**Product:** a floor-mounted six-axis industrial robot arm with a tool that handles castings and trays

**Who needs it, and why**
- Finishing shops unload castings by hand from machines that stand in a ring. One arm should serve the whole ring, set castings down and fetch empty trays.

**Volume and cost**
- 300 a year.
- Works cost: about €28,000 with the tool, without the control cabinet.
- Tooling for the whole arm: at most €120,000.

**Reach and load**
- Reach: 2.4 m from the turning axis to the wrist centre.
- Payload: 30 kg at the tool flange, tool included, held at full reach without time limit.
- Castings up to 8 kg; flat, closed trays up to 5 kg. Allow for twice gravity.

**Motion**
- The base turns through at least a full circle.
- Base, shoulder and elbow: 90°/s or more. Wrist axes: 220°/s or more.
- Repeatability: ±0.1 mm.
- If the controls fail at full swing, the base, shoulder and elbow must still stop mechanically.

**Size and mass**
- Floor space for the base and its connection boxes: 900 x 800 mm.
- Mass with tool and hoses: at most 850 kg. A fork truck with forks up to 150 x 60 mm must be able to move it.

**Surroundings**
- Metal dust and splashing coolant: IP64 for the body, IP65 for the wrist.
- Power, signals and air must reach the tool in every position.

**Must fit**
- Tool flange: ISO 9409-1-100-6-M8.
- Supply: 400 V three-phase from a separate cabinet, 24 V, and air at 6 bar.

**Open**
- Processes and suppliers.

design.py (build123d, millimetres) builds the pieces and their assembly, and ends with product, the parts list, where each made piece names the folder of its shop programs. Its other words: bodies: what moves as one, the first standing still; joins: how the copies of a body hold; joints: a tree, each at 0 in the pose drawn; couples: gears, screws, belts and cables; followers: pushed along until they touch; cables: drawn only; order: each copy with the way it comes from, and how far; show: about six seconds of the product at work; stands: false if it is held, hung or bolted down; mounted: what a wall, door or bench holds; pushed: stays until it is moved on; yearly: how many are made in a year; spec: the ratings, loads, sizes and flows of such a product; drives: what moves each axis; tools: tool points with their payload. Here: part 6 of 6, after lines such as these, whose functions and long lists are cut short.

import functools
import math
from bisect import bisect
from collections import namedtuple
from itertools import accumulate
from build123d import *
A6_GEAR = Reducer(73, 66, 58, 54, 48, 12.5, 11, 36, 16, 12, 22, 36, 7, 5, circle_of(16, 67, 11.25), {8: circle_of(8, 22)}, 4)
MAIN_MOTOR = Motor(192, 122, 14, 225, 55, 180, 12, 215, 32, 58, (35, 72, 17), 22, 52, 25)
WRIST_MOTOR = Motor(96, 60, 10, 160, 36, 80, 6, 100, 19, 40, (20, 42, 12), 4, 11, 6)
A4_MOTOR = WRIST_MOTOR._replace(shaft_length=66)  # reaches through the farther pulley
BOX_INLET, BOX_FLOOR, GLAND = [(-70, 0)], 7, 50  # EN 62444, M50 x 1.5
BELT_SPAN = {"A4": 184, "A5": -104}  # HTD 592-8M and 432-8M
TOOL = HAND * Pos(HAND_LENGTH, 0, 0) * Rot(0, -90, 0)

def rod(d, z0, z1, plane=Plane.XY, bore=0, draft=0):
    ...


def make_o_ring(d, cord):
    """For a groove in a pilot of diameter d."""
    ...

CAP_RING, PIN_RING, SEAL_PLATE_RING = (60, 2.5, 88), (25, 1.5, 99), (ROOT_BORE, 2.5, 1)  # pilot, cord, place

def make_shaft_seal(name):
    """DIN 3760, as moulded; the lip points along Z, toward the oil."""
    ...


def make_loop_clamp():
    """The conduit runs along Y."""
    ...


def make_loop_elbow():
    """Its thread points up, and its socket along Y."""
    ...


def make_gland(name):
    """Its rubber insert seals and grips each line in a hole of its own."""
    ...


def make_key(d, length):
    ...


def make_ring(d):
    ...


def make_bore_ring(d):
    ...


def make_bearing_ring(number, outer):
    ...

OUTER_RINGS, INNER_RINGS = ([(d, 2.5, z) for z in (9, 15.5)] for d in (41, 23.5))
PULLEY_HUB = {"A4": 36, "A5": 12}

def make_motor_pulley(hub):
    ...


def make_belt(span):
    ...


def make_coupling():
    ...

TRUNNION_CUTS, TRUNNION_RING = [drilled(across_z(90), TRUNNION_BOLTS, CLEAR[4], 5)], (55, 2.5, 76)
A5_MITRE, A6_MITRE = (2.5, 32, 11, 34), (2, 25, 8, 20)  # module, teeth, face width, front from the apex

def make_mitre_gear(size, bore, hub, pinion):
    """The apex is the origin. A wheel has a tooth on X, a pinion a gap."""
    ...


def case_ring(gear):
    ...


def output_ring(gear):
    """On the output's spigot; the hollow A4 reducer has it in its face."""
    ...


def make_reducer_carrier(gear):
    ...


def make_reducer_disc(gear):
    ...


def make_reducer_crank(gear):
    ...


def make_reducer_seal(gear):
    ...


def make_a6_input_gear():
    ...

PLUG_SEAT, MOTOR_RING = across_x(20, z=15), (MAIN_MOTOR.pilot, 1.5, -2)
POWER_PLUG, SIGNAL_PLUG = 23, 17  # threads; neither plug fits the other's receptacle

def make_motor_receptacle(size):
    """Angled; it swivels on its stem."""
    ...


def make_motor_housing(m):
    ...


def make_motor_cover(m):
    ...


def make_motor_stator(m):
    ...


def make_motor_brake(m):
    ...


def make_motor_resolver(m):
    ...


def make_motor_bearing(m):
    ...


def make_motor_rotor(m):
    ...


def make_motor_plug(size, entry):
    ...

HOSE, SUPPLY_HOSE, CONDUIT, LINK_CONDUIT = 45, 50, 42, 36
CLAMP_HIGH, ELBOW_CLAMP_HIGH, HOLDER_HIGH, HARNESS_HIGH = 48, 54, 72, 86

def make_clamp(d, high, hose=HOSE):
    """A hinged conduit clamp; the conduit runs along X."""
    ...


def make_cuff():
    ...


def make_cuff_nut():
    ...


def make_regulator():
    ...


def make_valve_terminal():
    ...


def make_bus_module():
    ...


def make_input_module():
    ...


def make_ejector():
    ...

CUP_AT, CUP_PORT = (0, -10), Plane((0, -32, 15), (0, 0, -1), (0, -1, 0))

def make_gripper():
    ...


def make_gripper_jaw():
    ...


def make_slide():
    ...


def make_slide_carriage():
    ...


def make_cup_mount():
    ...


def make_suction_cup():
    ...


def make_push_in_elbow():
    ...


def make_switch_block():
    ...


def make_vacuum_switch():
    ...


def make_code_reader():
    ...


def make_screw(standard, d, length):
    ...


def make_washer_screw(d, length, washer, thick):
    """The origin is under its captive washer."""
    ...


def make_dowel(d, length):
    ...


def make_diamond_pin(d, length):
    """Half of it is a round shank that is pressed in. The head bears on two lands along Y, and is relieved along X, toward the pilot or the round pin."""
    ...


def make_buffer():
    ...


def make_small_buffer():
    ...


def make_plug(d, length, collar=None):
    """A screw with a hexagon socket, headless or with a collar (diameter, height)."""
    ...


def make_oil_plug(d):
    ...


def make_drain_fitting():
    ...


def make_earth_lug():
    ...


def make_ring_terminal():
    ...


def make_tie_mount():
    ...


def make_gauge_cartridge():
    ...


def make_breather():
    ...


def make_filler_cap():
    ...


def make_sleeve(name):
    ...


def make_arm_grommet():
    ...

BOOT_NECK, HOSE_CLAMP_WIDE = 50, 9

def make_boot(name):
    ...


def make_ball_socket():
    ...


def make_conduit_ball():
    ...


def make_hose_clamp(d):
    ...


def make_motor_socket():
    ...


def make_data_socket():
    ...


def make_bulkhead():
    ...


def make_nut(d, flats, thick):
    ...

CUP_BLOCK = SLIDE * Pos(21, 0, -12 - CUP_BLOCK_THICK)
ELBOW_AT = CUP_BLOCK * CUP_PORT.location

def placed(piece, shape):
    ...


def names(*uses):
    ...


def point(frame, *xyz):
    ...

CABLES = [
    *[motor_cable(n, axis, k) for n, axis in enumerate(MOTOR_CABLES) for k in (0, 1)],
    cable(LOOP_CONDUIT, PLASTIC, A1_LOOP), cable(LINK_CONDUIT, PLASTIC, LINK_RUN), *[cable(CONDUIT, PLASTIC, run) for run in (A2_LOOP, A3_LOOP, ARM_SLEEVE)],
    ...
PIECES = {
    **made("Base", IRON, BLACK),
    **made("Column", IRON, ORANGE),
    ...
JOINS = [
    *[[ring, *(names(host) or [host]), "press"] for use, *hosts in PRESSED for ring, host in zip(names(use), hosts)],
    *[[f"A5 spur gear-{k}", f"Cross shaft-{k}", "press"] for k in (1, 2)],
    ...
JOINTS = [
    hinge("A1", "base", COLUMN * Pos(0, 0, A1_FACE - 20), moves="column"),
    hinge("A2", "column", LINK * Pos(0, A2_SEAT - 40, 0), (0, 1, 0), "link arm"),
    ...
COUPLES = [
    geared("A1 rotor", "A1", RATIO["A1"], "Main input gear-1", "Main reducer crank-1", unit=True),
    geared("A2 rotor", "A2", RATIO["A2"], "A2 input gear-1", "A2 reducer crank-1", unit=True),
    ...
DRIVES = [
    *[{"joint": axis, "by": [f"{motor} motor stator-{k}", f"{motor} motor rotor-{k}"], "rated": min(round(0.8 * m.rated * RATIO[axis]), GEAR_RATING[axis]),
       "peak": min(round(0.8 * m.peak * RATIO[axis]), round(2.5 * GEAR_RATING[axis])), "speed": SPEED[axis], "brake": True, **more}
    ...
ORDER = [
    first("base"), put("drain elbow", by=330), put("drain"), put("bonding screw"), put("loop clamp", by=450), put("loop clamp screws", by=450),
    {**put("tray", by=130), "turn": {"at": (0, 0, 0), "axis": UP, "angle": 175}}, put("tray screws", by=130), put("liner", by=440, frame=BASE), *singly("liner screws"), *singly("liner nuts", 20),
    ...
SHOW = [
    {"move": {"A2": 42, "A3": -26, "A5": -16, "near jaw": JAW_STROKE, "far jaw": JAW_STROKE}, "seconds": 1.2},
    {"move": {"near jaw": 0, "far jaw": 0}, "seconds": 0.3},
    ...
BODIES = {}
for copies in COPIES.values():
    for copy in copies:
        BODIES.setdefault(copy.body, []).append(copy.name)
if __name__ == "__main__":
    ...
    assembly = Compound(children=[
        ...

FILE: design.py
        *placed("A6 reducer seal", make_reducer_seal(A6_GEAR)),  # A6 reducer seal
        *placed("A6 reducer carrier", make_reducer_carrier(A6_GEAR)),  # A6 reducer carrier
        *placed("A6 reducer discs", make_reducer_disc(A6_GEAR)),  # A6 reducer discs
        *placed("A6 reducer crank", make_reducer_crank(A6_GEAR)),  # A6 reducer crank
        *placed("A6 reducer O-ring", make_o_ring(*case_ring(A6_GEAR)[:2])),  # A6 reducer O-ring
        *placed("A6 reducer output O-ring", make_o_ring(*output_ring(A6_GEAR)[:2])),  # A6 reducer output O-ring
        *placed("A6 input gear", make_a6_input_gear()),  # A6 input gear
        *placed("Main motor housing", make_motor_housing(MAIN_MOTOR)),  # Main motor housing
        *placed("Main motor stator", make_motor_stator(MAIN_MOTOR)),  # Main motor stator
        *placed("Main motor rotor", make_motor_rotor(MAIN_MOTOR)),  # Main motor rotor
        *placed("Main motor bearing", make_motor_bearing(MAIN_MOTOR)),  # Main motor bearing
        *placed("Main motor brake", make_motor_brake(MAIN_MOTOR)),  # Main motor brake
        *placed("Main motor resolver", make_motor_resolver(MAIN_MOTOR)),  # Main motor resolver
        *placed("Main motor cover", make_motor_cover(MAIN_MOTOR)),  # Main motor cover
        *placed("Main motor receptacle", make_motor_receptacle(POWER_PLUG)),  # Main motor receptacle
        *placed("Main motor signal receptacle", make_motor_receptacle(SIGNAL_PLUG)),  # Main motor signal receptacle
        *placed("Wrist motor housing", make_motor_housing(WRIST_MOTOR)),  # Wrist motor housing
        *placed("Wrist motor stator", make_motor_stator(WRIST_MOTOR)),  # Wrist motor stator
        *placed("Wrist motor rotor", make_motor_rotor(WRIST_MOTOR)),  # Wrist motor rotor
        *placed("Wrist motor bearing", make_motor_bearing(WRIST_MOTOR)),  # Wrist motor bearing
        *placed("Wrist motor brake", make_motor_brake(WRIST_MOTOR)),  # Wrist motor brake
        *placed("Wrist motor resolver", make_motor_resolver(WRIST_MOTOR)),  # Wrist motor resolver
        *placed("Wrist motor cover", make_motor_cover(WRIST_MOTOR)),  # Wrist motor cover
        *placed("Wrist motor receptacle", make_motor_receptacle(POWER_PLUG)),  # Wrist motor receptacle
        *placed("Wrist motor signal receptacle", make_motor_receptacle(SIGNAL_PLUG)),  # Wrist motor signal receptacle
        *placed("A4 motor housing", make_motor_housing(A4_MOTOR)),  # A4 motor housing
        *placed("A4 motor stator", make_motor_stator(A4_MOTOR)),  # A4 motor stator
        *placed("A4 motor rotor", make_motor_rotor(A4_MOTOR)),  # A4 motor rotor
        *placed("A4 motor bearing", make_motor_bearing(A4_MOTOR)),  # A4 motor bearing
        *placed("A4 motor brake", make_motor_brake(A4_MOTOR)),  # A4 motor brake
        *placed("A4 motor resolver", make_motor_resolver(A4_MOTOR)),  # A4 motor resolver
        *placed("A4 motor cover", make_motor_cover(A4_MOTOR)),  # A4 motor cover
        *placed("A4 motor receptacle", make_motor_receptacle(POWER_PLUG)),  # A4 motor receptacle
        *placed("A4 motor signal receptacle", make_motor_receptacle(SIGNAL_PLUG)),  # A4 motor signal receptacle
        *placed("Main motor O-ring", make_o_ring(*MOTOR_RING[:2])),  # Main motor O-ring
        *placed("Motor plug", make_motor_plug(POWER_PLUG, 14)),  # Motor plug
        *placed("Signal plug", make_motor_plug(SIGNAL_PLUG, 8)),  # Signal plug
        *placed("A4 motor pulley", make_motor_pulley(PULLEY_HUB["A4"])),  # A4 motor pulley
        *placed("A4 belt", make_belt(BELT_SPAN["A4"])),  # A4 belt
        *placed("A5 motor pulley", make_motor_pulley(PULLEY_HUB["A5"])),  # A5 motor pulley
        *placed("A5 belt", make_belt(BELT_SPAN["A5"])),  # A5 belt
        *placed("A5 bevel pinion", make_mitre_gear(A5_MITRE, 35, [(50, 54), (41, 56)], True)),  # A5 bevel pinion
        *placed("A5 bevel wheel", make_mitre_gear(A5_MITRE, 12, [(34, 54), (17, 56)], False)),  # A5 bevel wheel
        *placed("A6 bevel pinion", make_mitre_gear(A6_MITRE, 15, [(22, 35), (17.8, 36)], True)),  # A6 bevel pinion
        *placed("A6 bevel wheel", make_mitre_gear(A6_MITRE, 25, [(36, 32), (30.4, 33)], False)),  # A6 bevel wheel
        *placed("A6 coupling", make_coupling()),  # A6 coupling
        *placed("Inner ring 6001", make_bearing_ring("6001", False)),  # Inner ring 6001
        *placed("Outer ring 6001", make_bearing_ring("6001", True)),  # Outer ring 6001
        *placed("Inner ring 6010", make_bearing_ring("6010", False)),  # Inner ring 6010
        *placed("Outer ring 6010", make_bearing_ring("6010", True)),  # Outer ring 6010
        *placed("Inner ring 6702", make_bearing_ring("6702", False)),  # Inner ring 6702
        *placed("Outer ring 6702", make_bearing_ring("6702", True)),  # Outer ring 6702
        *placed("Inner ring 6706", make_bearing_ring("6706", False)),  # Inner ring 6706
        *placed("Outer ring 6706", make_bearing_ring("6706", True)),  # Outer ring 6706
        *placed("Inner ring 6801", make_bearing_ring("6801", False)),  # Inner ring 6801
        *placed("Outer ring 6801", make_bearing_ring("6801", True)),  # Outer ring 6801
        *placed("Inner ring 6802", make_bearing_ring("6802", False)),  # Inner ring 6802
        *placed("Outer ring 6802", make_bearing_ring("6802", True)),  # Outer ring 6802
        *placed("Inner ring 6802 sealed", make_bearing_ring("6802 sealed", False)),  # Inner ring 6802 sealed
        *placed("Outer ring 6802 sealed", make_bearing_ring("6802 sealed", True)),  # Outer ring 6802 sealed
        *placed("Inner ring 6806", make_bearing_ring("6806", False)),  # Inner ring 6806
        *placed("Outer ring 6806", make_bearing_ring("6806", True)),  # Outer ring 6806
        *placed("Inner ring 6811", make_bearing_ring("6811", False)),  # Inner ring 6811
        *placed("Outer ring 6811", make_bearing_ring("6811", True)),  # Outer ring 6811
        *placed("Inner ring 6812", make_bearing_ring("6812", False)),  # Inner ring 6812
        *placed("Outer ring 6812", make_bearing_ring("6812", True)),  # Outer ring 6812
        *placed("Inner ring 6904", make_bearing_ring("6904", False)),  # Inner ring 6904
        *placed("Outer ring 6904", make_bearing_ring("6904", True)),  # Outer ring 6904
        *placed("Inner ring 6905", make_bearing_ring("6905", False)),  # Inner ring 6905
        *placed("Outer ring 6905", make_bearing_ring("6905", True)),  # Outer ring 6905
        *placed("Inner ring 6907", make_bearing_ring("6907", False)),  # Inner ring 6907
        *placed("Outer ring 6907", make_bearing_ring("6907", True)),  # Outer ring 6907
        *placed("Inner ring 3202", make_bearing_ring("3202", False)),  # Inner ring 3202
        *placed("Outer ring 3202", make_bearing_ring("3202", True)),  # Outer ring 3202
        *placed("Key 4x4x10", make_key(12, 10)),  # Key 4x4x10
        *placed("Key 4x4x16", make_key(12, 16)),  # Key 4x4x16
        *placed("Key 5x5x10", make_key(15, 10)),  # Key 5x5x10
        *placed("Key 5x5x20", make_key(15, 20)),  # Key 5x5x20
        *placed("Key 6x4x10", make_key(25, 10)),  # Key 6x4x10
        *placed("Key 6x4x16", make_key(25, 16)),  # Key 6x4x16
        *placed("Retaining ring 15", make_ring(15)),  # Retaining ring 15
        *placed("Retaining ring 25", make_ring(25)),  # Retaining ring 25
        *placed("Retaining ring 35", make_ring(35)),  # Retaining ring 35
        *placed("Retaining ring 50", make_ring(50)),  # Retaining ring 50
        *placed("Bore ring 35", make_bore_ring(35)),  # Bore ring 35
        *placed("Bore ring 42", make_bore_ring(42)),  # Bore ring 42

        *placed("O-ring 56x2.5", make_o_ring(*CAP_RING[:2])),  # O-ring 56x2.5
        *placed("O-ring 51x2.5", make_o_ring(*TRUNNION_RING[:2])),  # O-ring 51x2.5
        *placed("O-ring 22.5x1.5", make_o_ring(*PIN_RING[:2])),  # O-ring 22.5x1.5
        *placed("O-ring 146x2.5", make_o_ring(*SEAL_PLATE_RING[:2])),  # O-ring 146x2.5
        *placed("O-ring 37x2.5", make_o_ring(*OUTER_RINGS[0][:2])),  # O-ring 37x2.5
        *placed("O-ring 19.5x2.5", make_o_ring(*INNER_RINGS[0][:2])),  # O-ring 19.5x2.5
        *placed("Shaft seal", make_shaft_seal("Shaft seal")),  # Shaft seal
        *placed("A5 shaft seal", make_shaft_seal("A5 shaft seal")),  # A5 shaft seal
        *placed("Small shaft seal", make_shaft_seal("Small shaft seal")),  # Small shaft seal
        *placed("Swivel seal", make_shaft_seal("Swivel seal")),  # Swivel seal
        *placed("Small shim", rod(15, 0, 1, bore=12.1)),  # Small shim
        *placed("Shim", rod(30.4, 0, 1, bore=25.1)),  # Shim
        *placed("Diamond pin 8x20", make_diamond_pin(8, 20)),  # Diamond pin 8x20
        *placed("Dowel 12x28", make_diamond_pin(12, 28)),  # Dowel 12x28
        *placed("Dowel 5x12", make_dowel(5, 12)),  # Dowel 5x12
        *placed("Dowel 6x16", make_dowel(6, 16)),  # Dowel 6x16
        *placed("Dowel 8x20", make_dowel(8, 20)),  # Dowel 8x20
        *placed("Stop buffer", make_buffer()),  # Stop buffer
        *placed("Small buffer", make_small_buffer()),  # Small buffer
        *placed("Oil plug", make_oil_plug(16)),  # Oil plug
        *placed("Small oil plug", make_oil_plug(10)),  # Small oil plug
        *placed("Drain fitting", make_drain_fitting()),  # Drain fitting
        *placed("Earth lug", make_earth_lug()),  # Earth lug
        *placed("Ring terminal", make_ring_terminal()),  # Ring terminal
        *placed("Set screw M6x12", make_plug(6, 12)),  # Set screw M6x12
        *placed("Set screw M8x10", make_plug(8, 10)),  # Set screw M8x10
        *placed("Washer screw M12x50", make_washer_screw(12, 50, 24, 2.5)),  # Washer screw M12x50
        *placed("Washer screw M6x16", make_washer_screw(6, 16, 12, 1.6)),  # Washer screw M6x16
        *placed("Gauge cartridge", make_gauge_cartridge()),  # Gauge cartridge
        *placed("Breather", make_breather()),  # Breather
        *placed("Filler cap", make_filler_cap()),  # Filler cap
        *placed("Grommet", make_sleeve("Grommet")),  # Grommet
        *placed("Arm grommet", make_arm_grommet()),  # Arm grommet
        *placed("Column boot", make_boot("Column boot")),  # Column boot
        *placed("Arm boot", make_boot("Arm boot")),  # Arm boot
        *placed("Ball socket", make_ball_socket()),  # Ball socket
        *placed("Conduit ball", make_conduit_ball()),  # Conduit ball
        *placed("Tie mount", make_tie_mount()),  # Tie mount
        *placed("Swivel boot", make_boot("Swivel boot")),  # Swivel boot
        *placed("Hose clamp", make_hose_clamp(BOOT_NECK)),  # Hose clamp
        *placed("Window plug", make_sleeve("Window plug")),  # Window plug
        *placed("Far window plug", make_sleeve("Far window plug")),  # Far window plug
        *placed("Vent plug", make_sleeve("Vent plug")),  # Vent plug
        *placed("Loop clamp", make_loop_clamp()),  # Loop clamp
        *placed("Loop elbow", make_loop_elbow()),  # Loop elbow
        *placed("Motor gland", make_gland("Motor gland")),  # Motor gland
        *placed("Data gland", make_gland("Data gland")),  # Data gland
        *placed("Gland nut", make_nut(GLAND, GLAND + 5, 5)),  # Gland nut
        *placed("Motor socket", make_motor_socket()),  # Motor socket
        *placed("Data socket", make_data_socket()),  # Data socket
        *placed("Bulkhead fitting", make_bulkhead()),  # Bulkhead fitting
        *placed("Bulkhead nut", make_nut(16, 22, 5)),  # Bulkhead nut
        *placed("Lock nut M5", make_nut(5, 8, 6.2)),  # Lock nut M5
        *placed("Lock nut M6", make_nut(6, 10, 7)),  # Lock nut M6
        *placed("Lock nut M8", make_nut(8, 13, 9.2)),  # Lock nut M8
        *placed("Conduit clamp", make_clamp(80, CLAMP_HIGH, SUPPLY_HOSE)),  # Conduit clamp
        *placed("Elbow clamp", make_clamp(104, ELBOW_CLAMP_HIGH)),  # Elbow clamp
        *placed("Hose holder", make_clamp(78, HOLDER_HIGH)),  # Hose holder
        *placed("Harness holder", make_clamp(60, HARNESS_HIGH, LINK_CONDUIT)),  # Harness holder
        *placed("Hose cuff", make_cuff()),  # Hose cuff
        *placed("Cuff nut", make_cuff_nut()),  # Cuff nut
        *placed("Regulator", make_regulator()),  # Regulator
        *placed("Valve terminal", make_valve_terminal()),  # Valve terminal
        *placed("Bus module", make_bus_module()),  # Bus module
        *placed("Input module", make_input_module()),  # Input module
        *placed("Ejector", make_ejector()),  # Ejector
        *placed("Gripper", make_gripper()),  # Gripper
        *placed("Gripper jaw", make_gripper_jaw()),  # Gripper jaw
        *placed("Cup slide", make_slide()),  # Cup slide
        *placed("Slide carriage", make_slide_carriage()),  # Slide carriage
        *placed("Cup mount", make_cup_mount()),  # Cup mount
        *placed("Suction cup", make_suction_cup()),  # Suction cup
        *placed("Push-in elbow", make_push_in_elbow()),  # Push-in elbow
        *placed("Switch block", make_switch_block()),  # Switch block
        *placed("Vacuum switch", make_vacuum_switch()),  # Vacuum switch
        *placed("Code reader", make_code_reader()),  # Code reader
        *placed("Screw M3x8", make_screw("ISO4762", 3, 8)),  # Screw M3x8
        *placed("Screw M4x10", make_screw("ISO4762", 4, 10)),  # Screw M4x10
        *placed("Screw M4x12", make_screw("ISO4762", 4, 12)),  # Screw M4x12
        *placed("Screw M5x8", make_screw("ISO4762", 5, 8)),  # Screw M5x8
        *placed("Screw M5x12", make_screw("ISO4762", 5, 12)),  # Screw M5x12
        *placed("Screw M5x16", make_screw("ISO4762", 5, 16)),  # Screw M5x16
        *placed("Screw M5x20", make_screw("ISO4762", 5, 20)),  # Screw M5x20
        *placed("Screw M5x25", make_screw("ISO4762", 5, 25)),  # Screw M5x25
        *placed("Screw M5x35", make_screw("ISO4762", 5, 35)),  # Screw M5x35
        *placed("Screw M5x50", make_screw("ISO4762", 5, 50)),  # Screw M5x50
        *placed("Screw M6x12", make_screw("ISO4762", 6, 12)),  # Screw M6x12
        *placed("Screw M6x16", make_screw("ISO4762", 6, 16)),  # Screw M6x16
        *placed("Screw M6x20", make_screw("ISO4762", 6, 20)),  # Screw M6x20
        *placed("Screw M6x30", make_screw("ISO4762", 6, 30)),  # Screw M6x30
        *placed("Screw M6x70", make_screw("ISO4762", 6, 70)),  # Screw M6x70
        *placed("Screw M6x120", make_screw("ISO4762", 6, 120)),  # Screw M6x120
        *placed("Screw M8x16", make_screw("ISO4762", 8, 16)),  # Screw M8x16
        *placed("Screw M8x20", make_screw("ISO4762", 8, 20)),  # Screw M8x20
        *placed("Screw M8x30", make_screw("ISO4762", 8, 30)),  # Screw M8x30
        *placed("Screw M8x35", make_screw("ISO4762", 8, 35)),  # Screw M8x35
        *placed("Screw M8x40", make_screw("ISO4762", 8, 40)),  # Screw M8x40
        *placed("Screw M8x70", make_screw("ISO4762", 8, 70)),  # Screw M8x70
        *placed("Screw M8x110", make_screw("ISO4762", 8, 110)),  # Screw M8x110
        *placed("Screw M10x40", make_screw("ISO4762", 10, 40)),  # Screw M10x40
        *placed("Screw M12x30", make_screw("ISO4762", 12, 30)),  # Screw M12x30
        *placed("Screw M12x45", make_screw("ISO4762", 12, 45)),  # Screw M12x45
        *placed("Cheek screw M6x30", make_screw("ISO4762", 6, 30)),  # Cheek screw M6x30
        *placed("Tool screw M6x20", make_screw("ISO4762", 6, 20)),  # Tool screw M6x20
        *placed("Tool screw M8x35", make_screw("ISO4762", 8, 35)),  # Tool screw M8x35
        *placed("Button screw M8x25", make_screw("ISO7380", 8, 25)),  # Button screw M8x25
        *placed("Bolt M16x35", make_screw("ISO4017", 16, 35)),  # Bolt M16x35
        *placed("Washer M16", rod(30, 0, 3, bore=17)),  # Washer M16
    ])

product = {
    "name": "Six-axis industrial robot, 30 kg at 2.4 m, with a gripper for castings",
    "yearly": 300,
    "pieces": PIECES,
    "bodies": BODIES,
    "joins": JOINS,
    "joints": JOINTS,
    "couples": COUPLES,
    "followers": [{"joint": "A1 stop", "between": [copy, *names("stop dog")], "pushed": True} for copy in names("stop blocks")],
    "drives": DRIVES,
    "tools": [{"on": "Tool flange-1", "at": point(TOOL, 0, 0, 0), "payload_kg": 30}],
    # Rails, all from the cabinet: six amplifier outputs, 400 V, 32 A peak for A1 to A3 and 10 A for A4 to A6, with the 24 V 5 A brake release
    # and earth, by the motor socket and the screened power harness to each motor's power plug. Earth also goes to a stud of its own in each box and on,
    # by a lead across each of A1, A2 and A3, to studs in column, link arm and arm housing; the cell's bonding lead goes to the screw beside the boxes.
    # Fuses and overload trips are in the cabinet. 24 V 0.3 A and the position link by the data socket to the resolver board,
    # which excites and reads each resolver and temperature sensor by the signal harness, whose screens it earths, and the signal plugs.
    # Air at 6 bar, 24 V 2 A and the field bus by the two bulkheads and the supply conduit to the valve deck; from there the tool hose
    # reaches gripper, jaw sensor, slide, cup, vacuum switch and reader. The stop buttons are on cabinet and pendant: they cut amplifiers and brake release.
    "cables": CABLES,
    "order": ORDER,
    "show": SHOW,
    "stands": False,
    "mounted": ["Base-1"],
    "spec": {"grams": 679000 + 48000, "volts": 400,  # the robot, and an estimate for fork pockets, dress pack and tool
             "mates": [["Tool flange-1", "PCD 100"]],
             "flows": [{"of": "air", "bar": 0.8, "in": point(ELBOW_AT, -26, 0, 11), "out": point(CUP_BLOCK, *CUP_AT, -24), "bore": 5}]},  # suction, so the flow is the other way
}
